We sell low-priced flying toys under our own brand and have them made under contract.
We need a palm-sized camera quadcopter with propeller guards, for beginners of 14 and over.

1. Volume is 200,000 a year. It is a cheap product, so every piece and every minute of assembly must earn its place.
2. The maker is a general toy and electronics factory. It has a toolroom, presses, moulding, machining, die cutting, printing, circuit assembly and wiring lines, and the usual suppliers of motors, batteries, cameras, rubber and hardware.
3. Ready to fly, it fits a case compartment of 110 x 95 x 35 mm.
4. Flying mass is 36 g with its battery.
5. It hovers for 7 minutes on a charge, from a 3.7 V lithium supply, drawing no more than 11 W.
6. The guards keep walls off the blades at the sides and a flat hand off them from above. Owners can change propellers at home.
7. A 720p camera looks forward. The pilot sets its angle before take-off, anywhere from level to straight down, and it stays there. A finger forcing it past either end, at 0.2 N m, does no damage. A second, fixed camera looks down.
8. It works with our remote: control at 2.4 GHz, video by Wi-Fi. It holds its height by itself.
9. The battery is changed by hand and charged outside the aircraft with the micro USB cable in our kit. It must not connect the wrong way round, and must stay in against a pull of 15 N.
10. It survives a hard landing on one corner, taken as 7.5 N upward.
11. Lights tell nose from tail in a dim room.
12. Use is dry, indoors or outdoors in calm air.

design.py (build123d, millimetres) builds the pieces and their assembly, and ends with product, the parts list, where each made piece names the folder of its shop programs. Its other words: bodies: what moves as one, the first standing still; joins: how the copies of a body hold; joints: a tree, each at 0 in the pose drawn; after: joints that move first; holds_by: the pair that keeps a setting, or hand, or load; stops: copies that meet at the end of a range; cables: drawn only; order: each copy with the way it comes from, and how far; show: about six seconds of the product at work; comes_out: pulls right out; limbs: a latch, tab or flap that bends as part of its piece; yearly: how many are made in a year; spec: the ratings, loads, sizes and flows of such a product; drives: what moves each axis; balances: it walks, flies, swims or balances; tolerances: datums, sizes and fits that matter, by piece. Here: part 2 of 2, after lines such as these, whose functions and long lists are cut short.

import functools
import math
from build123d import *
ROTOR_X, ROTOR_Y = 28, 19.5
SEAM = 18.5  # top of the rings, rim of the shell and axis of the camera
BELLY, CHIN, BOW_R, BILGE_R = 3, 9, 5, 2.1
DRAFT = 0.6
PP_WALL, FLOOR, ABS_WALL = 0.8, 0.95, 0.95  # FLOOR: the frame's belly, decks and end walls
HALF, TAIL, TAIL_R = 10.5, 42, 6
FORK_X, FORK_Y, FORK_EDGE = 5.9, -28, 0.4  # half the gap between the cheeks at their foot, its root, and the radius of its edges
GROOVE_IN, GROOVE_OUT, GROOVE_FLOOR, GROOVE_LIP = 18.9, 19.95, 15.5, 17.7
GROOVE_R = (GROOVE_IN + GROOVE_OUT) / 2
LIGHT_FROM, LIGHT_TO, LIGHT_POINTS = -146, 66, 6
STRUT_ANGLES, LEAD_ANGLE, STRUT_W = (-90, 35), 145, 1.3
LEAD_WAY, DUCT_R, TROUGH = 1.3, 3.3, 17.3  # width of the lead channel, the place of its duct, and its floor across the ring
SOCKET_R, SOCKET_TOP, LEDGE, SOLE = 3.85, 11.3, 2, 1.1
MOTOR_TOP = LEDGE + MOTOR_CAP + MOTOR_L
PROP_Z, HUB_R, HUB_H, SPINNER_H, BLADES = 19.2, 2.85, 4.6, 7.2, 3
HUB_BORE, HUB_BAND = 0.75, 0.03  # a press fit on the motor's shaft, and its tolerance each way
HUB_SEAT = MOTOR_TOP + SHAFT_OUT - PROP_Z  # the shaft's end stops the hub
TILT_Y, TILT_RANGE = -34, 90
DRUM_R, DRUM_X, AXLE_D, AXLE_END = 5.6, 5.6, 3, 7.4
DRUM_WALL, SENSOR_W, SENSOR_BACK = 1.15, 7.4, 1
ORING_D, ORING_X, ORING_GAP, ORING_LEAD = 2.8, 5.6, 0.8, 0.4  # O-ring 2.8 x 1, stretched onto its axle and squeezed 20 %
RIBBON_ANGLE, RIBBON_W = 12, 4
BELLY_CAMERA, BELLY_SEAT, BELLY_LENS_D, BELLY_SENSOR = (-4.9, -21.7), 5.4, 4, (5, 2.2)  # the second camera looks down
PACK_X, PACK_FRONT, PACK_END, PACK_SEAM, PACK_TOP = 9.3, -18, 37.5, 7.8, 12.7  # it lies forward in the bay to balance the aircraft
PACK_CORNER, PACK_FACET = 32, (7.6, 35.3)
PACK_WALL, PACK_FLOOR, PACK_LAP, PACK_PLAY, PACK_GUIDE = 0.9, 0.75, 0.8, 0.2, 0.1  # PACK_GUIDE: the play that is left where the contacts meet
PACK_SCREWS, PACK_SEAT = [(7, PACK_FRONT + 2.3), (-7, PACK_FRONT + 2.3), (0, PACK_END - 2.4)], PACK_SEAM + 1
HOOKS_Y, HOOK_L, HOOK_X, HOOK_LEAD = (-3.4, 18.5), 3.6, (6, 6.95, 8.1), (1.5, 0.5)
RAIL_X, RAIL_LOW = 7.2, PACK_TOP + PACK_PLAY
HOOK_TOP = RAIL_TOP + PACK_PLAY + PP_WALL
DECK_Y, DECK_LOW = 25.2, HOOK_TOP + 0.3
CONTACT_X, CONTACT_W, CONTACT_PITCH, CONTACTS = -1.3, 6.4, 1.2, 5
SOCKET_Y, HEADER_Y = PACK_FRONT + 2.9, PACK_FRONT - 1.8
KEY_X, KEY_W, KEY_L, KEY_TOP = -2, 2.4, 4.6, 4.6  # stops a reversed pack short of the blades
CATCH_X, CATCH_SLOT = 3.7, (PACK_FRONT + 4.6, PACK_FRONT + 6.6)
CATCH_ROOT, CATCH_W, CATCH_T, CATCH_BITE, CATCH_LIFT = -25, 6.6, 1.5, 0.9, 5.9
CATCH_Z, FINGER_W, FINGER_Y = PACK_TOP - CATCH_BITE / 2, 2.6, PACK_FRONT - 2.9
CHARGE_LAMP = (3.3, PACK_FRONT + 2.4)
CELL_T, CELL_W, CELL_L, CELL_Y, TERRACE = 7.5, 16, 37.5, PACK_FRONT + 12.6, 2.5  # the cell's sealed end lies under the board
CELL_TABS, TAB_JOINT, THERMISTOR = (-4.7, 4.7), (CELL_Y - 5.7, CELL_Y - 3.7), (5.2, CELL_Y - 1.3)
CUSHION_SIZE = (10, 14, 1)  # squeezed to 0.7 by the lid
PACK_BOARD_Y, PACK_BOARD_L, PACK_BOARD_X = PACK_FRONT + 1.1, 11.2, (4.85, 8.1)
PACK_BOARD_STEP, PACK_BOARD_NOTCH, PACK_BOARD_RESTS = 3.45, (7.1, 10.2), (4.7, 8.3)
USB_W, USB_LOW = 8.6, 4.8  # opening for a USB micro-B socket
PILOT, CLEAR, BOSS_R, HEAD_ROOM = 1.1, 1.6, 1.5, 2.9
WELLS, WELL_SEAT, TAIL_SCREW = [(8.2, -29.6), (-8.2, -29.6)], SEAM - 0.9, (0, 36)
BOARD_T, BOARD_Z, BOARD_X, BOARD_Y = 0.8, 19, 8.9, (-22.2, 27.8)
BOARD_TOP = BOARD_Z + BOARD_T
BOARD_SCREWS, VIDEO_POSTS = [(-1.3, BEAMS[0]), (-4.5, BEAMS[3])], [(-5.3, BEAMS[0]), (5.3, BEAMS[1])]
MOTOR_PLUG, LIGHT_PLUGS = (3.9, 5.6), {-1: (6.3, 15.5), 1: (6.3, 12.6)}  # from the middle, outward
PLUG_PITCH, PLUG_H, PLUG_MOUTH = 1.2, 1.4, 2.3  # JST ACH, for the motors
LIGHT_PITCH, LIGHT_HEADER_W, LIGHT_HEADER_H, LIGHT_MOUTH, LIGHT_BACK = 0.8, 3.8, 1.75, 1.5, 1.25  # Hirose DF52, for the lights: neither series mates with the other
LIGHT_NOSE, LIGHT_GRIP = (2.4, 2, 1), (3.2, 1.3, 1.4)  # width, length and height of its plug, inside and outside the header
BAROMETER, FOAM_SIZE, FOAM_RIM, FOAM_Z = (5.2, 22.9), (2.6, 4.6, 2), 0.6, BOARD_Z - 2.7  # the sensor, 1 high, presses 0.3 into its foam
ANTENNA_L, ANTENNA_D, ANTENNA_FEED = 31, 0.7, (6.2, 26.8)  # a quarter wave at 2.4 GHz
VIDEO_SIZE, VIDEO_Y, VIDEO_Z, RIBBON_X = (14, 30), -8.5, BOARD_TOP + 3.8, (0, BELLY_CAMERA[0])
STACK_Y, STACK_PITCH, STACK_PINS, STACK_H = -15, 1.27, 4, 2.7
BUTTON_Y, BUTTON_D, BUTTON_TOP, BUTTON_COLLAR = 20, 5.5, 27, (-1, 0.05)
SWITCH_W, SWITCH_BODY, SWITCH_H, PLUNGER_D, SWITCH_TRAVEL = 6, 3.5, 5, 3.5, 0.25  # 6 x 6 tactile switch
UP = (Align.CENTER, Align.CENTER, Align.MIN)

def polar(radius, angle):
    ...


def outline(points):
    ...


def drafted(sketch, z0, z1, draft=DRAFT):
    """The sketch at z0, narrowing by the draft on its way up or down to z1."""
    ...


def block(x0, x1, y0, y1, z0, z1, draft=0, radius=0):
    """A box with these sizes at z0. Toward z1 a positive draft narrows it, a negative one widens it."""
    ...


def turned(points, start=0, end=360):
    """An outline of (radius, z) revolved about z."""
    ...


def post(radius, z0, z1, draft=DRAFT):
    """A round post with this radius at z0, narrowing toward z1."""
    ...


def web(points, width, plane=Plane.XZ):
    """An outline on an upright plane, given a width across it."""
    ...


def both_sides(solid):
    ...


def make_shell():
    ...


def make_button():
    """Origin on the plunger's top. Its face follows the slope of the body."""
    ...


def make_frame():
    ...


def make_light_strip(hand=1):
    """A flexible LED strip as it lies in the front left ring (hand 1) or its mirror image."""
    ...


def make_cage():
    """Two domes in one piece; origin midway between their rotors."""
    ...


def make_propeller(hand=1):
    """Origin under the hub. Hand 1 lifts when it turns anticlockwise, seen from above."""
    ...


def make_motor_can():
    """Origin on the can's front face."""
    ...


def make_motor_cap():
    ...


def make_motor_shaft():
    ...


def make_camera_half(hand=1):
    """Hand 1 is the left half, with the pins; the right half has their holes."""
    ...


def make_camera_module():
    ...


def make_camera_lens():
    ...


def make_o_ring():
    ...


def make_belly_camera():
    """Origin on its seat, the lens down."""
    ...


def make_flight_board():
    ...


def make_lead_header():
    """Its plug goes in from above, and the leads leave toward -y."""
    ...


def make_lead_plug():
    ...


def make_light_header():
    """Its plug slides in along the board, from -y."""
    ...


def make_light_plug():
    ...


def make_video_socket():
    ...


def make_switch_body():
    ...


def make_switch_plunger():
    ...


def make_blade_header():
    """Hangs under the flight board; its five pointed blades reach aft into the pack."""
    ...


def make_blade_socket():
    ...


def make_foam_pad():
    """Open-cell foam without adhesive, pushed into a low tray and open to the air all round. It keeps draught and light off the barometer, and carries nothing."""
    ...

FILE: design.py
def make_video_board():
    """Screwed to two posts with air on both faces; its pins plug into the flight board."""
    half, end = VIDEO_SIZE[0] / 2, VIDEO_SIZE[1] / 2
    with BuildPart() as board:
        add(block(-half, half, -end, end, 0, BOARD_T, radius=1))
        with Locations(*[(x, y - VIDEO_Y) for x, y in VIDEO_POSTS]):
            Hole(CLEAR / 2)
        with Locations((0, STACK_Y - VIDEO_Y)):
            add(block(-STACK_PINS * STACK_PITCH / 2, STACK_PINS * STACK_PITCH / 2, -0.9, 0.9, 0, -1))
            with GridLocations(STACK_PITCH, 0, STACK_PINS, 1):
                add(post(0.2, 0, -3, 0))
        with Locations((0, 0, BOARD_T)):
            for x, width in zip(RIBBON_X, (RIBBON_W + 1.4, 3.6)):
                add(block(x - width / 2, x + width / 2, -end + 0.6, -end + 3.3, 0, 1))  # ribbon sockets
            add(block(-2, 4, -9, -3, 0, 0.9))  # video encoder
            add(block(-1, 4, -1, 3, 0, 1))  # flash memory
            add(block(-3, 1, 8, 12, 0, 0.9))  # Wi-Fi radio
            add(block(-3.5, -1, 4.5, 6.5, 0, 0.6))  # crystal
            add(block(3, 5.8, 12, 13.6, 0, 1.1))  # regulator
    return board.part


def make_video_antenna():
    """Stands off the video board and runs forward under the roof."""
    height = 3.2
    with BuildPart() as wire:
        with BuildLine() as path:
            FilletPolyline((0, 0, 0), (0, 0, height), (0, height - ANTENNA_L, height), radius=1.2)
        with BuildSketch():
            Circle(ANTENNA_D / 2)
        sweep(path=path.line)
    return wire.part


def make_control_antenna():
    """Hangs from the flight board and runs round the tail, clear of the cell and of the video antenna."""
    (x, _), drop, leg = ANTENNA_FEED, 1.6, 6.6
    with BuildPart() as wire:
        with BuildLine() as path:
            FilletPolyline((0, 0, 0), (0, 0, -drop), (0, leg, -drop), radius=1)
            ThreePointArc((0, leg, -drop), (-x, leg + x, -drop), (-2 * x, leg, -drop))
            Line((-2 * x, leg, -drop), (-2 * x, 2 * leg + drop + math.pi * x - ANTENNA_L, -drop))
        with BuildSketch():
            Circle(ANTENNA_D / 2)
        sweep(path=path.line)
    return wire.part


def make_screw():
    """Tapping screw 1.4 x 4."""
    with BuildPart() as screw:
        add(turned([(0, -4), (0.15, -4), (0.7, -2.9), (0.7, 0), (1.35, 0), (1.35, 0.65), (0.95, 1.15), (0, 1.15)]))
        with Locations((0, 0, 0.55)):
            Box(1.5, 0.35, 1, align=UP, mode=Mode.SUBTRACT)
            Box(0.35, 1.5, 1, align=UP, mode=Mode.SUBTRACT)
    return screw.part


# ---------------------------------------------------------------- pack
def pack_plan(inset=0):
    """Square at the contacts; at the other end two facets and an arc."""
    x, corner, (facet_x, facet_y) = PACK_X - inset, PACK_CORNER - inset / 4, (size - 0.7 * inset for size in PACK_FACET)
    with BuildSketch() as plan:
        with BuildLine():
            Polyline((facet_x, facet_y), (x, corner), (x, PACK_FRONT + inset), (-x, PACK_FRONT + inset), (-x, corner), (-facet_x, facet_y))
            ThreePointArc((-facet_x, facet_y), (0, PACK_END - inset), (facet_x, facet_y))
        make_face()
        fillet(plan.vertices(), 1.2 - inset / 2)
    return plan.sketch


def seam_lap(play=0):
    """The inner half of each long wall rises from the base into the lid."""
    inner = PACK_X - PACK_WALL
    return both_sides(block(inner + 0.02 - 2 * play, inner + PACK_WALL / 2 + play, CELL_Y + 0.3 - play, PACK_CORNER - 1.5 + play, PACK_SEAM - 0.2, PACK_SEAM + PACK_LAP + play))


def make_pack_base():
    floor = BELLY + PACK_FLOOR
    with BuildPart() as base:
        add(drafted(pack_plan(), PACK_SEAM, BELLY))
        fillet(base.faces().sort_by(Axis.Z)[0].edges(), 0.7)
        add(drafted(pack_plan(PACK_WALL), PACK_SEAM, floor), mode=Mode.SUBTRACT)
        add(seam_lap())
        with Locations(*PACK_SCREWS):
            add(post(BOSS_R + 0.2, PACK_SEAM, floor, -DRAFT))
            add(post(PILOT / 2, PACK_SEAM, floor + 0.1, 0), mode=Mode.SUBTRACT)
        for y in PACK_BOARD_RESTS:
            add(both_sides(block(PACK_BOARD_X[1] - 0.7, PACK_X - 0.5, PACK_BOARD_Y + y - 0.4, PACK_BOARD_Y + y + 0.4, PACK_SEAM, floor, -DRAFT)))
        for y in (CELL_Y - 0.95, CELL_Y + CELL_L + 0.2):  # walls at both ends keep the cell from tearing at its tabs
            add(block(-PACK_X + 0.8, PACK_X - 0.8, y, y + 0.75, PACK_SEAM - 0.9, floor, -DRAFT))
        add(block(-USB_W / 2, USB_W / 2, PACK_FRONT - 1, PACK_FRONT + 1.5, USB_LOW, PACK_SEAM + 1, -DRAFT), mode=Mode.SUBTRACT)
        add(key_way(), mode=Mode.SUBTRACT)
        with Locations((0, 27, BELLY)):
            with GridLocations(0, 2.5, 1, 5):
                Box(10, 1, 0.6)  # thumb grip
    return base.part


def key_way():
    """The slot in the pack's floor that takes the frame's key."""
    return block(KEY_X - KEY_W / 2 - 0.3, KEY_X + KEY_W / 2 + 0.3, PACK_FRONT - 2, PACK_FRONT + KEY_L + 0.3, BELLY - 1, USB_LOW + 0.5, radius=0.6)


def hook_windows():
    return [block(s * HOOK_X[1], s * (HOOK_X[2] + 0.1), y - HOOK_L / 2 - 0.1, y + HOOK_L / 2 + 0.1, PACK_SEAM, HOOK_TOP - PP_WALL) for y in HOOKS_Y for s in (1, -1)]


def hook_lead_in():
    """The chamfer under the nose of a left hook, which lifts a drooping pack onto its rail."""
    (length, depth), low, (_, neck, tip) = HOOK_LEAD, HOOK_TOP - PP_WALL, HOOK_X
    nose = -HOOK_L / 2
    return web([(nose - 0.1, low - 0.1), (nose - 0.1, low + depth), (nose, low + depth), (nose + length, low), (nose + length, low - 0.1)], tip - neck + 0.1, Plane.YZ).translate(((neck + tip + 0.1) / 2, 0, 0))


def make_pack_lid():
    """Its bosses and stops place the board, so that hooks and contacts take their places from one piece."""
    ceiling, board, (notch_x, notch_y), (stem, neck, tip) = PACK_TOP - PACK_FLOOR, PACK_SEAM + BOARD_T, PACK_BOARD_NOTCH, HOOK_X
    with BuildPart() as lid:
        add(drafted(pack_plan(), PACK_SEAM, PACK_TOP))
        chamfer(lid.faces().sort_by(Axis.Z)[-1].edges(), 0.2)
        add(drafted(pack_plan(PACK_WALL), PACK_SEAM, ceiling), mode=Mode.SUBTRACT)
        add(seam_lap(0.06), mode=Mode.SUBTRACT)
        with Locations(*PACK_SCREWS):
            add(turned([(0, PACK_SEAM), (1.9, PACK_SEAM), (2.1, PACK_SEAM + 0.3), (2.14, ceiling + 0.1), (0, ceiling + 0.1)]))
            add(post(HEAD_ROOM / 2 - 0.04, PACK_SEAT, PACK_TOP, -DRAFT), mode=Mode.SUBTRACT)
            add(post(CLEAR / 2, PACK_SEAM, PACK_TOP, 0), mode=Mode.SUBTRACT)
        for y in PACK_BOARD_RESTS:  # hold the board down
            add(both_sides(block(PACK_BOARD_X[1] - 0.6, PACK_X - 0.5, PACK_BOARD_Y + y - 0.4, PACK_BOARD_Y + y + 0.4, board, ceiling + 0.1, -DRAFT)))
        add(both_sides(block(notch_x + 0.2, PACK_X - 0.5, PACK_BOARD_Y + notch_y + 0.1, CELL_Y - 0.2, PACK_SEAM, ceiling + 0.1, -DRAFT)))  # take a plug's push off the cell
        for y in HOOKS_Y:
            add(both_sides(web([(stem, ceiling), (neck, ceiling), (neck, HOOK_TOP - PP_WALL), (tip, HOOK_TOP - PP_WALL), (tip, HOOK_TOP), (stem + 0.2, HOOK_TOP), (stem, HOOK_TOP - 0.2)], HOOK_L).translate((0, y, 0))))
            add(both_sides(hook_lead_in().translate((0, y, 0))), mode=Mode.SUBTRACT)
        add(hook_windows(), mode=Mode.SUBTRACT)
        add(block(CONTACT_X - CONTACT_W / 2 - 0.1, CONTACT_X + CONTACT_W / 2 + 0.1, PACK_FRONT - 1, SOCKET_Y, PACK_SEAM, PACK_TOP + 1, -DRAFT), mode=Mode.SUBTRACT)
        add(block(-USB_W / 2, USB_W / 2, PACK_FRONT - 1, PACK_FRONT + 1.5, PACK_SEAM, PACK_SEAM + 0.4), mode=Mode.SUBTRACT)
        add(block(CATCH_X - 1.8, CATCH_X + 1.8, *CATCH_SLOT, ceiling - 0.2, PACK_TOP + 1, radius=0.3), mode=Mode.SUBTRACT)
        with Locations(CHARGE_LAMP):
            add(post(0.6, ceiling - 0.1, PACK_TOP, 0), mode=Mode.SUBTRACT)
    return lid.part


def make_pack_board():
    """Origin in the middle of its front edge."""
    (nose, half), step, (notch_x, notch_y) = PACK_BOARD_X, PACK_BOARD_STEP, PACK_BOARD_NOTCH
    right = [(nose, 0), (nose, step - 0.9), (nose + 0.9, step), (half, step), (half, notch_y), (notch_x + 0.2, notch_y), (notch_x - 0.2, notch_y + 0.4), (notch_x - 0.2, PACK_BOARD_L)]
    with BuildPart() as board:
        extrude(outline(right + [(-x, y) for x, y in right[::-1]]), BOARD_T)
    return board.part


def make_usb_socket():
    """Micro USB socket, type B, hung under the pack's board. Origin on the board's front edge; the mouth looks to -y."""
    sides = [(3.75, 0), (3.75, -1.5), (2.95, -2.5)], [(3.45, -0.3), (3.45, -1.4), (2.8, -2.2)]
    shell, room = (side + [(-x, z) for x, z in side[::-1]] for side in sides)
    with BuildPart() as socket:
        add(web(shell, 5).translate((0, 1.6, 0)))
        add(web(room, 4.2).translate((0, 1, 0)), mode=Mode.SUBTRACT)
        add(block(-1.9, 1.9, -0.1, 3.2, -1.5, -0.9))  # tongue with the contacts
    return socket.part


def make_cell():
    """Pouch cell with its sealed end, and two nickel tabs that are soldered under the board before both go into the case."""
    board, (tip, heel) = PACK_SEAM - BELLY - PACK_FLOOR, (y - CELL_Y for y in TAB_JOINT)
    seal = board - 0.85
    with BuildPart() as cell:
        add(block(-CELL_W / 2, CELL_W / 2, 0, CELL_L, 0, CELL_T))
        fillet(cell.edges().filter_by(Axis.Y), 1.8)
        add(block(-CELL_W / 2 + 0.8, CELL_W / 2 - 0.8, -TERRACE, 0.5, seal, seal + 0.3))
        with Locations(*[(x, 0) for x in CELL_TABS]):
            add(web([(tip, board), (heel, board), (-TERRACE - 0.3, seal + 0.22), (0, seal + 0.22), (0, seal + 0.08), (-TERRACE - 0.35, seal + 0.08), (heel - 0.05, board - 0.14), (tip, board - 0.14)], 2, Plane.YZ))
    return cell.part


def make_thermistor():
    """A film thermistor, taped to the top of the cell and soldered to the board. Origin on its pads."""
    top = BELLY + PACK_FLOOR + CELL_T - PACK_SEAM - BOARD_T
    with BuildPart() as film:
        add(web([(-0.4, 0), (0.7, 0), (0.9, top), (9, top), (9, top + 0.45), (7, top + 0.45), (6, top + 0.2), (0.7, top + 0.2), (0.5, 0.2), (-0.4, 0.2)], 1.8, Plane.YZ))
    return film.part


def make_cell_cushion():
    """Keeps the cell from rattling, and gives way when it swells."""
    with BuildPart() as pad:
        with BuildSketch():
            RectangleRounded(*CUSHION_SIZE[:2], 1)
        extrude(amount=CUSHION_SIZE[2])
    return pad.part


# Rotors: side, end, hand of the propeller, angle of its first blade
ROTORS = {"front left": (1, -1, -1, -35), "front right": (-1, -1, 1, -90), "rear right": (-1, 1, -1, -30), "rear left": (1, 1, 1, -90)}
# Lead headers: place and turn. The motors' leads leave sideways, the lights' toward their own end
HEADERS = [((sx * MOTOR_PLUG[0], sy * MOTOR_PLUG[1]), 90 * sx) for sx, sy, _, _ in ROTORS.values()]
LIGHT_HEADERS = [((sx * LIGHT_PLUGS[sy][0], sy * LIGHT_PLUGS[sy][1]), 90 + 90 * sy) for sx, sy, _, _ in ROTORS.values()]

if __name__ == "__main__":
    can, cap, shaft, screw, cage, ring = make_motor_can(), make_motor_cap(), make_motor_shaft(), make_screw(), make_cage(), make_o_ring()
    clockwise, anticlockwise, strip, other_strip = make_propeller(-1), make_propeller(1), make_light_strip(1), make_light_strip(-1)
    motors = [Pos(sx * ROTOR_X, sy * ROTOR_Y, MOTOR_TOP) for sx, sy, _, _ in ROTORS.values()]
    hubs = [Location((sx * ROTOR_X, sy * ROTOR_Y, PROP_Z), (0, 0, angle)) for sx, sy, _, angle in ROTORS.values()]
    header, plug, connectors = make_lead_header(), make_lead_plug(), [Location((x, y, BOARD_TOP), (0, 0, turn)) for (x, y), turn in HEADERS]
    light_header, light_plug, light_connectors = make_light_header(), make_light_plug(), [Location((x, y, BOARD_TOP), (0, 0, turn)) for (x, y), turn in LIGHT_HEADERS]
    camera, from_below, half_turn = Pos(0, TILT_Y, SEAM), Rot(180, 0, 0), Rot(0, 0, 180)
    assembly = Compound(children=[
        Location() * make_frame(),  # Frame-1
        Location() * make_shell(),  # Shell-1
        *[turn * Pos(ROTOR_X, 0, 0) * cage for turn in (Rot(0, 0, 0), half_turn)],  # Cage
        *[place * can for place in motors],  # Motor can
        *[place * cap for place in motors],  # Motor end cap
        *[place * shaft for place in motors],  # Motor shaft
        *[place * clockwise for place in hubs[0::2]],  # Propeller CW
        *[place * anticlockwise for place in hubs[1::2]],  # Propeller CCW
        Pos(ROTOR_X, -ROTOR_Y, 0) * strip,  # Light strip front left-1
        Pos(-ROTOR_X, -ROTOR_Y, 0) * other_strip,  # Light strip front right-1
        Pos(-ROTOR_X, ROTOR_Y, 0) * half_turn * strip,  # Light strip rear right-1
        Pos(ROTOR_X, ROTOR_Y, 0) * half_turn * other_strip,  # Light strip rear left-1
        camera * make_camera_half(1),  # Camera half left-1
        camera * make_camera_half(-1),  # Camera half right-1
        camera * make_camera_module(),  # Camera module-1
        camera * make_camera_lens(),  # Camera lens-1
        *[camera * Location((s * ORING_X, 0, 0), (0, 90, 0)) * ring for s in (1, -1)],  # Friction O-ring
        Pos(0, 0, BOARD_Z) * make_flight_board(),  # Flight board-1
        Pos(0, BUTTON_Y, BOARD_TOP) * make_switch_body(),  # Switch body-1
        Pos(0, BUTTON_Y, BOARD_TOP) * make_switch_plunger(),  # Switch plunger-1
        Pos(0, BUTTON_Y, BOARD_TOP + SWITCH_H) * make_button(),  # Power button-1
        Pos(CONTACT_X, HEADER_Y, 0) * make_blade_header(),  # Blade header-1
        *[place * header for place in connectors],  # Lead header
        *[place * plug for place in connectors],  # Lead plug
        *[place * light_header for place in light_connectors],  # Light header
        *[place * light_plug for place in light_connectors],  # Light plug
        Pos(*BAROMETER, FOAM_Z) * make_foam_pad(),  # Foam pad-1
        Pos(*ANTENNA_FEED, BOARD_Z) * make_control_antenna(),  # Control antenna-1
        Pos(0, STACK_Y, BOARD_TOP) * make_video_socket(),  # Video socket-1
        Pos(0, VIDEO_Y, VIDEO_Z) * make_video_board(),  # Video board-1
        Pos(-2.8, VIDEO_Y + 13, VIDEO_Z + BOARD_T) * make_video_antenna(),  # Video antenna-1
        Pos(*BELLY_CAMERA, BELLY_SEAT) * make_belly_camera(),  # Belly camera-1
        Location() * make_pack_base(),  # Pack base-1
        Location() * make_pack_lid(),  # Pack lid-1
        Pos(0, PACK_BOARD_Y, PACK_SEAM) * make_pack_board(),  # Pack board-1
        Pos(CONTACT_X, SOCKET_Y, PACK_SEAM + BOARD_T) * make_blade_socket(),  # Blade socket-1
        Pos(0, PACK_BOARD_Y, PACK_SEAM) * make_usb_socket(),  # USB socket-1
        Pos(0, CELL_Y, BELLY + PACK_FLOOR) * make_cell(),  # Cell-1
        Pos(*THERMISTOR, PACK_SEAM + BOARD_T) * make_thermistor(),  # Thermistor-1
        Pos(0, CELL_Y + CELL_L / 2, BELLY + PACK_FLOOR + CELL_T) * make_cell_cushion(),  # Cell cushion-1
        *[Pos(x, y, BOARD_TOP) * screw for x, y in BOARD_SCREWS],  # Screw
        *[Pos(x, y, WELL_SEAT) * from_below * screw for x, y in WELLS],  # Screw
        Pos(*TAIL_SCREW, DECK_LOW) * from_below * screw,  # Screw-5
        *[Pos(x, y, PACK_SEAT) * screw for x, y in PACK_SCREWS],  # Screw
        *[Pos(x, y, VIDEO_Z + BOARD_T) * screw for x, y in VIDEO_POSTS],  # Screw
    ])


def mirrored(sx, sy, way):
    """A way of (point, direction) at the front left, carried to another corner."""
    return [["frame", [sx * p[0], -sy * p[1], p[2]], [sx * d[0], -sy * d[1], d[2]]] for p, d in way]

def motor_lead(k):
    """From under the end cap up the duct, along the channel strut, over the ring and up through the board's notch into its plug."""
    (ux, uy), side = polar(1, LEAD_ANGLE), (0.28, -0.28)[k]
    steps = [(1, LEDGE, 0.8, -0.6), (2.4, 1.45, 1, 0), (3.45, 3, 0, 1), (3.45, 9.5, 0, 1), (5, 11.15, 1, 0.1), (9, 11.8, 1, 0.23), (14.5, 13.05, 1, 0.3), (17.3, 15.3, 0.5, 1),
             (19.5, TROUGH + 0.4, 1, 0.25), (22.2, TROUGH + 0.55, 1, 0.2)]
    way = [((ROTOR_X + u * ux - side * uy, -ROTOR_Y + u * uy + side * ux, z), (du * ux, du * uy, dz)) for u, z, du, dz in steps]
    x, y = MOTOR_PLUG[0] + PLUG_MOUTH, -MOTOR_PLUG[1] + (k - 0.5) * PLUG_PITCH
    return way + [((x + 2, y - 0.3, BOARD_Z + 0.4), (-0.7, 0.3, 1)), ((x, y, BOARD_TOP + 0.8), (-1, 0, 0))]


def light_lead(end, k):
    """From the strip's end along its groove and up through the board's notch into its plug; drawn at the front left."""
    way, (x, y) = [], LIGHT_PLUGS[end]
    for angle in (LIGHT_FROM + 1, -162):
        (u, v), (du, dv) = polar(GROOVE_R + (k - 0.5) * 0.44, angle), polar(1, angle - 90)
        way += [((ROTOR_X + u, v - ROTOR_Y, GROOVE_LIP + 0.35), (du, dv, 0))]
    return way + [((8.7 - 0.5 * k, -22.6, BOARD_Z + 0.3), (-0.4, 1, 0.9)), ((7.8 - 0.7 * k, -20.6, BOARD_TOP + 1.4), (-0.5, 1, 0.5)),
                  ((x + (0.5 - k) * LIGHT_PITCH, -y - LIGHT_MOUTH - LIGHT_GRIP[1], BOARD_TOP + 0.9), (0, 1, -0.5))]


MOTOR = "brushed coreless drone motor 615 with brush cap, shaft 0.8, 3.7 V 1 A (1.6 A peak), 19000 rpm a volt"
SWITCH = "tactile switch 6 x 6 x 5, surface mount, 1.6 N"
CAMERA = "camera module 720p with lens and ribbon, 2.8 V"
VIDEO = "Wi-Fi video encoder board for two cameras, 3.7 V 0.8 W, with wire antenna and 4 pins"
CONNECTOR = "JST ACH header and plug, 2 ways, pitch 1.2, 2 A"
LIGHT_CONNECTOR = "Hirose DF52 header and plug, 2 ways, pitch 0.8, 1.5 A"
LEAD_COLOURS = {-1: ("red", "blue"), 1: ("black", "white")}  # red or white is plus, on pin 1 of every plug
PROPELLERS = ["Propeller CW-1", "Propeller CCW-1", "Propeller CW-2", "Propeller CCW-2"]
STRIPS = [f"Light strip {name}-1" for name in ROTORS]
LEAD_HEADERS, LEAD_PLUGS = ([f"Lead {part}-{k + 1}" for k in range(len(HEADERS))] for part in ("header", "plug"))
STRIP_HEADERS, STRIP_PLUGS = ([f"Light {part}-{k + 1}" for k in range(len(LIGHT_HEADERS))] for part in ("header", "plug"))
(ribbon_y, ribbon_z), ribbon_socket = polar(1, -RIBBON_ANGLE), (VIDEO_Y - VIDEO_SIZE[1] / 2 + 0.6, VIDEO_Z + BOARD_T + 0.5)
from_above, from_under = {"from": [0, 0, 1], "travel": 35}, {"from": [0, 0, -1], "travel": 30}

product = {
    "name": "Mini camera quadcopter with prop guards",
    "yearly": 200000,
    "pieces": {
        "Frame": {"folder": "frame", "material": "PP", "finish": "#b4b7b4 plastic"},
        "Shell": {"folder": "shell", "material": "PP", "finish": "#b4b7b4 plastic"},
        "Power button": {"folder": "power_button", "material": "ABS", "finish": "#b4b7b4 plastic"},
        "Cage": {"folder": "cage", "material": "PP", "finish": "#242426 plastic"},
        "Propeller CW": {"folder": "propeller_cw", "material": "PA6", "finish": "#1c1c1e plastic"},
        "Propeller CCW": {"folder": "propeller_ccw", "material": "PA6", "finish": "#1c1c1e plastic"},
        "Camera half left": {"folder": "camera_half_left", "material": "ABS", "finish": "#303232 plastic"},
        "Camera half right": {"folder": "camera_half_right", "material": "ABS", "finish": "#303232 plastic"},
        "Pack base": {"folder": "pack_base", "material": "PP V0", "finish": "#4c4c4e plastic"},
        "Pack lid": {"folder": "pack_lid", "material": "PP V0", "finish": "#4c4c4e plastic"},
        "Flight board": {"folder": "flight_board", "material": "FR4", "finish": "green"},
        "Pack board": {"folder": "pack_board", "material": "FR4", "finish": "green"},
        "Foam pad": {"folder": "foam_pad", "material": "foam", "finish": "black foam"},
        "Cell cushion": {"folder": "cell_cushion", "material": "foam", "finish": "black foam"},
        "Motor can": {"bought": MOTOR, "material": "steel, nickel plated", "finish": "nickel", "grams": 1.57},
        "Motor end cap": {"bought": MOTOR, "material": "PA6", "finish": "black plastic", "grams": 0.03},
        "Motor shaft": {"bought": MOTOR, "material": "stainless steel", "finish": "steel", "grams": 0.09},
        **{f"Light strip {name}": {"bought": f"flexible LED strip 3 V 30 mA, 6 LEDs, {'blue' if end < 0 else 'magenta'}, 72 long", "material": "silicone", "grams": 0.3,
                                   "finish": "#4a90ff plastic" if end < 0 else "#f040dc plastic"} for name, (_, end, _, _) in ROTORS.items()},
        "Camera module": {"bought": CAMERA, "material": "PC", "finish": "black plastic", "grams": 0.6},
        "Camera lens": {"bought": CAMERA, "material": "glass", "finish": "#2c3478 plastic", "grams": 0.08},
        "Belly camera": {"bought": "camera module VGA 5 x 5 with lens and ribbon, 2.8 V", "material": "PC", "finish": "black plastic", "grams": 0.15},
        "Friction O-ring": {"bought": "ORING 2.8x1", "material": "rubber NBR"},
        "Switch body": {"bought": SWITCH, "material": "pa6", "finish": "black plastic", "grams": 0.22},
        "Switch plunger": {"bought": SWITCH, "material": "pom", "finish": "grey plastic", "grams": 0.03},
        "Blade header": {"bought": "battery blade header, 5 ways, pitch 1.2, 2.5 A a blade (5 A peak)", "material": "PA6, gilt brass", "finish": "black plastic", "grams": 0.28},
        "Blade socket": {"bought": "battery blade socket, 5 ways, pitch 1.2, 2.5 A a contact (5 A peak)", "material": "PA6, gilt phosphor bronze", "finish": "brass", "grams": 0.11},
        "USB socket": {"bought": "micro USB socket, type B, 5 ways, surface mount", "material": "steel, nickel plated", "finish": "nickel", "grams": 0.3},
        "Lead header": {"bought": CONNECTOR, "material": "LCP, gilt brass", "finish": "#e8e4d8 plastic", "grams": 0.025},
        "Lead plug": {"bought": CONNECTOR, "material": "PBT, gilt phosphor bronze", "finish": "#e8e4d8 plastic", "grams": 0.018},
        "Light header": {"bought": LIGHT_CONNECTOR, "material": "LCP, tinned phosphor bronze", "finish": "#e8e4d8 plastic", "grams": 0.025},
        "Light plug": {"bought": LIGHT_CONNECTOR, "material": "PBT, tinned phosphor bronze", "finish": "#e8e4d8 plastic", "grams": 0.015},
        "Control antenna": {"bought": "wire antenna 2.4 GHz, 31 long", "material": "copper wire in pvc", "finish": "grey plastic", "grams": 0.03},
        "Video socket": {"bought": "pin socket 4 ways, pitch 1.27, 1 A", "material": "PA6, gilt phosphor bronze", "finish": "black plastic", "grams": 0.05},
        "Video board": {"bought": VIDEO, "material": "FR4", "finish": "#1c4c94 paint", "grams": 1.1},
        "Video antenna": {"bought": VIDEO, "material": "copper wire in pvc", "finish": "grey plastic", "grams": 0.03},
        "Cell": {"bought": "lithium polymer pouch cell 751640, 3.7 V, 420 mAh, 25 C, with tabs", "material": "foil pouch, lithium polymer", "finish": "silver foil", "grams": 9.5},
        "Thermistor": {"bought": "film thermistor NTC 10k", "material": "polyimide film", "finish": "#c8781e plastic", "grams": 0.02},
        "Screw": {"bought": "TAPPING 1.4x4"},
    },
    "tolerances": {f"Propeller {hand}": {"features": [{"at": [HUB_BORE / 2, 0, HUB_SEAT / 2], "size": [-HUB_BAND, HUB_BAND]}]} for hand in ("CW", "CCW")},
    "bodies": {
        "frame": ["Frame-1"],
        **{f"{name} rotor": [f"Motor shaft-{k + 1}", PROPELLERS[k]] for k, name in enumerate(ROTORS)},
        "camera": ["Camera half left-1", "Camera half right-1", "Camera module-1", "Camera lens-1", "Friction O-ring-1", "Friction O-ring-2"],
        "button": ["Switch plunger-1", "Power button-1"],
        "pack": ["Pack base-1", "Pack lid-1", "Pack board-1", "Blade socket-1", "USB socket-1", "Cell-1", "Thermistor-1", "Cell cushion-1", "Screw-6", "Screw-7", "Screw-8"],
    },
    "joins": [
        *[[f"Motor can-{k}", "Frame-1", "press"] for k in (1, 2, 3, 4)],
        *[[name, f"Motor shaft-{k + 1}", "press"] for k, name in enumerate(PROPELLERS)],
        ["Cage-1", "Frame-1", "snap"], ["Cage-2", "Frame-1", "snap"],
        ["Camera half left-1", "Camera half right-1", "glue"], ["Camera module-1", "Camera half left-1", "glue"], ["Camera lens-1", "Camera module-1", "glue"],
        ["Switch body-1", "Flight board-1", "solder"], ["Blade header-1", "Flight board-1", "solder"], ["Power button-1", "Switch plunger-1", "rests"],
        *[[name, "Flight board-1", "solder"] for name in (*LEAD_HEADERS, *STRIP_HEADERS, "Video socket-1", "Control antenna-1")],
        ["Foam pad-1", "Frame-1", "press"], ["Video antenna-1", "Video board-1", "solder"], ["Belly camera-1", "Frame-1", "press"],
        ["Blade socket-1", "Pack board-1", "solder"], ["USB socket-1", "Pack board-1", "solder"], ["Cell-1", "Pack board-1", "solder"], ["Thermistor-1", "Pack board-1", "solder"],
        ["Thermistor-1", "Cell-1", "glue"], ["Cell cushion-1", "Cell-1", "glue"],
    ],
    "joints": [
        *[{"name": f"{name} rotor", "type": "hinge", "on": "frame", "moves": f"{name} rotor", "at": [sx * ROTOR_X, sy * ROTOR_Y, MOTOR_TOP], "axis": [0, 0, hand]}
          for name, (sx, sy, hand, _) in ROTORS.items()],
        {"name": "camera tilt", "type": "hinge", "on": "frame", "moves": "camera", "at": [0, TILT_Y, SEAM], "axis": [1, 0, 0], "range": [0, TILT_RANGE], "holds_by": ["Friction O-ring-1", "Shell-1"]},
        {"name": "power button", "type": "slide", "on": "frame", "moves": "button", "at": [0, BUTTON_Y, BOARD_TOP + SWITCH_H], "axis": [0, 0, -1], "range": [0, SWITCH_TRAVEL]},
        {"name": "pack", "type": "slide", "on": "frame", "moves": "pack", "at": [0, PACK_FRONT, PACK_TOP], "axis": [0, 1, 0], "range": [0, TAIL - PACK_FRONT + 2], "comes_out": True,
         "after": {"pack catch": CATCH_LIFT}, "holds_by": ["Frame-1", "Pack lid-1"]},
    ],
    "limbs": [{"name": "pack catch", "of": "Frame-1", "box": [[CATCH_X - CATCH_W / 2 - 0.1, CATCH_ROOT + 0.2, BELLY - 1], [CATCH_X + CATCH_W / 2 + 0.1, CATCH_SLOT[1] + 0.6, RAIL_LOW + 2.5]],
               "at": [CATCH_X, CATCH_ROOT, CATCH_Z], "axis": [1, 0, 0], "range": [0, CATCH_LIFT]}],
    "stops": [{"joint": "camera tilt", "at": 0, "between": ["Camera half left-1", "Frame-1"]}, {"joint": "camera tilt", "at": TILT_RANGE, "between": ["Camera module-1", "Frame-1"]},
              {"joint": "pack", "at": 0, "between": ["Pack lid-1", "Frame-1"]}],
    # 0.5 mN m an ampere, less 0.1 A of friction; 0.9 ohm a winding. The aircraft weighs 40.9 g, with its centre 1.1 behind the middle of the rotors.
    # With thin cambered blades (drag coefficient 0.08) hover takes 0.39 mN m in front and 0.44 behind, at about 30500 rpm and 2.5 V.
    # Full throttle on a fresh cell is 0.73 mN m at 40000 rpm, and lifts about 70 g.
    "drives": [{"joint": f"{name} rotor", "by": [f"Motor can-{k + 1}", f"Motor shaft-{k + 1}"], "rated": 0.00045, "peak": 0.00075, "speed": 50000 * 6} for k, name in enumerate(ROTORS)],
    "balances": True,
    # Cell rail: 3.7 V from the pack, through two blades a pole (5 A, 10 A peak); 3 A in hover, 6.8 A at most.
    #   The pack's protection, still to be designed, must let a throttle step pass, and cut off at 10.3 A when warm, under the cell's 10.5 A. The outer blade carries the thermistor that lies on the cell.
    #   Four motors, 0.9 to 1 A each in hover and 1.6 A at most: low-side MOSFETs Q1 to Q4 (5 A) with flyback diodes, two 0.5 mm leads and a keyed plug each.
    #   A stalled motor would draw 4 A: the controller reads each motor's 20 milliohm shunt, and stops all four after 0.1 s over 2 A.
    #   Four light strips, 28 mA each on a full cell: Q5 for the front and Q6 for the rear, a resistor, two 0.4 mm leads and a keyed plug each, of another series than the motors'.
    #   Video board, 0.22 A: high-side MOSFET Q7, driven through level shifter Q8; supply and serial pair through its four pins. It feeds both cameras by their ribbons.
    #   In flight, air passes it on both faces, from the camera's fork to the pack's bay; after 2 minutes on the ground Q7 switches it off.
    # Logic rail: 3.0 V, 300 mA, from regulator U5, for controller, motion sensor, barometer and radio, all on the flight board.
    # The power button starts U5 and the controller holds it on. The next press stops the motors and drops U5, and a few microamperes are left.
    "cables": [
        *[{"d": 0.5, "finish": f"{LEAD_COLOURS[hand][k]} plastic", "through": mirrored(sx, sy, motor_lead(k))} for sx, sy, hand, _ in ROTORS.values() for k in (0, 1)],
        *[{"d": 0.4, "finish": ("red plastic", "black plastic")[::hand][k], "through": mirrored(sx, sy, light_lead(sy, k))} for sx, sy, hand, _ in ROTORS.values() for k in (0, 1)],
        {"d": 0.2, "finish": "#c8781e plastic", "through": [
            ["camera", [0, TILT_Y + SENSOR_BACK, SEAM], [0, 1, -0.2]], ["camera", [0, TILT_Y + DRUM_R * ribbon_y, SEAM + DRUM_R * ribbon_z], [0, ribbon_y, ribbon_z]],
            ["frame", [0, FORK_Y + 1.6, SEAM - 1.9], [0, 1, -0.8]], ["frame", [0, FORK_Y + 3.6, SEAM - 4.2], [0, 1, 0]], ["frame", [0, FORK_Y + 5, SEAM - 2], [0, 0, 1]],
            ["frame", [0, FORK_Y + 3, VIDEO_Z - 0.4], [0, 0, 1]], ["frame", [0, *ribbon_socket], [0, 1, 0]]]},
        {"d": 0.2, "finish": "#c8781e plastic", "through": [  # the belly camera's ribbon, 2.5 wide
            ["frame", [RIBBON_X[1], BELLY_CAMERA[1] - 2, BELLY_SEAT + BELLY_SENSOR[1]], [0, 0, 1]], ["frame", [RIBBON_X[1], FORK_Y + 3, VIDEO_Z - 0.4], [0, 0, 1]],
            ["frame", [RIBBON_X[1], *ribbon_socket], [0, 1, 0]]]},
    ],
    "order": [
        {"put": ["Frame-1"]},
        {"put": [*STRIPS, "Belly camera-1", "Foam pad-1"], **from_above},
        *[{"put": [f"Motor can-{k}", f"Motor end cap-{k}", f"Motor shaft-{k}"], **from_above} for k in (1, 2, 3, 4)],
        {"group": "flight board", "steps": [{"put": ["Flight board-1"]}, {"put": [*LEAD_HEADERS, *STRIP_HEADERS, "Video socket-1"], **from_above}, {"put": ["Switch body-1", "Switch plunger-1"], **from_above},
                                            {"put": ["Blade header-1", "Control antenna-1"], **from_under}]},
        {"put": ["@flight board"], **from_above},
        {"put": ["Screw-1", "Screw-2"], **from_above},
        *[{"put": plugs, "path": [[0, end * (LIGHT_NOSE[1] + 0.1), 0], [0, 0, from_above["travel"]]]} for end, plugs in ((-1, STRIP_PLUGS[:2]), (1, STRIP_PLUGS[2:]))],
        {"put": [*LEAD_PLUGS, "Power button-1"], **from_above},
        {"put": ["Video board-1", "Video antenna-1"], **from_above},
        {"put": ["Screw-9", "Screw-10"], **from_above},
        {"group": "camera", "steps": [{"put": ["Camera half left-1"]}, {"put": ["Camera module-1", "Camera lens-1"], "from": [-1, 0, 0], "travel": 15},
                                      {"put": ["Camera half right-1"], "from": [-1, 0, 0], "travel": 15},
                                      {"put": ["Friction O-ring-1"], "from": [1, 0, 0], "travel": 8}, {"put": ["Friction O-ring-2"], "from": [-1, 0, 0], "travel": 8}]},
        {"put": ["@camera"], **from_above},
        {"put": ["Shell-1"], **from_above},
        {"put": ["Screw-3", "Screw-4", "Screw-5"], **from_under},
        {"put": PROPELLERS, **from_above},
        {"put": ["Cage-1", "Cage-2"], **from_above},
        {"group": "pack", "steps": [{"put": ["Pack lid-1"]},
                                    {"group": "cell and board", "steps": [{"put": ["Pack board-1"]}, {"put": ["Blade socket-1"], **from_above},
                                                                          {"put": ["USB socket-1"], **from_under}, {"put": ["Cell-1"], **from_under}, {"put": ["Thermistor-1", "Cell cushion-1"], **from_above}]},
                                    {"put": ["@cell and board"], **from_under}, {"put": ["Pack base-1"], **from_under},
                                    {"put": ["Screw-6", "Screw-7", "Screw-8"], **from_above}]},
        {"put": ["@pack"], "from": [0, 1, 0], "travel": TAIL - PACK_FRONT + 2},
    ],
    "show": [
        {"move": {"power button": SWITCH_TRAVEL}, "seconds": 0.3},
        {"move": {"power button": 0}, "light": True, "seconds": 0.3},
        {"move": {f"{name} rotor": 720 for name in ROTORS}, "seconds": 1.2, "steady": True},
        {"move": {"camera tilt": TILT_RANGE, **{f"{name} rotor": 2880 for name in ROTORS}}, "seconds": 2.1, "steady": True},
        {"move": {"camera tilt": 0, **{f"{name} rotor": 5040 for name in ROTORS}}, "seconds": 2.1, "steady": True},
    ],
    # Loads: a landing of 20 g on one foot, a tug at the latched pack, and a fingertip on the lens at either stop.
    "spec": {"size": [100, 85, None], "grams": 36, "volts": 3.7, "watts": 11, "run_hours": 0.117,
             "loads": [{"on": "Frame-1", "newtons": 7.5, "way": [0, 0, 1], "at": [ROTOR_X, -ROTOR_Y, 0]}, {"joint": "pack", "newtons": 15}, {"joint": "camera tilt", "newton_metres": 0.2}]},
}
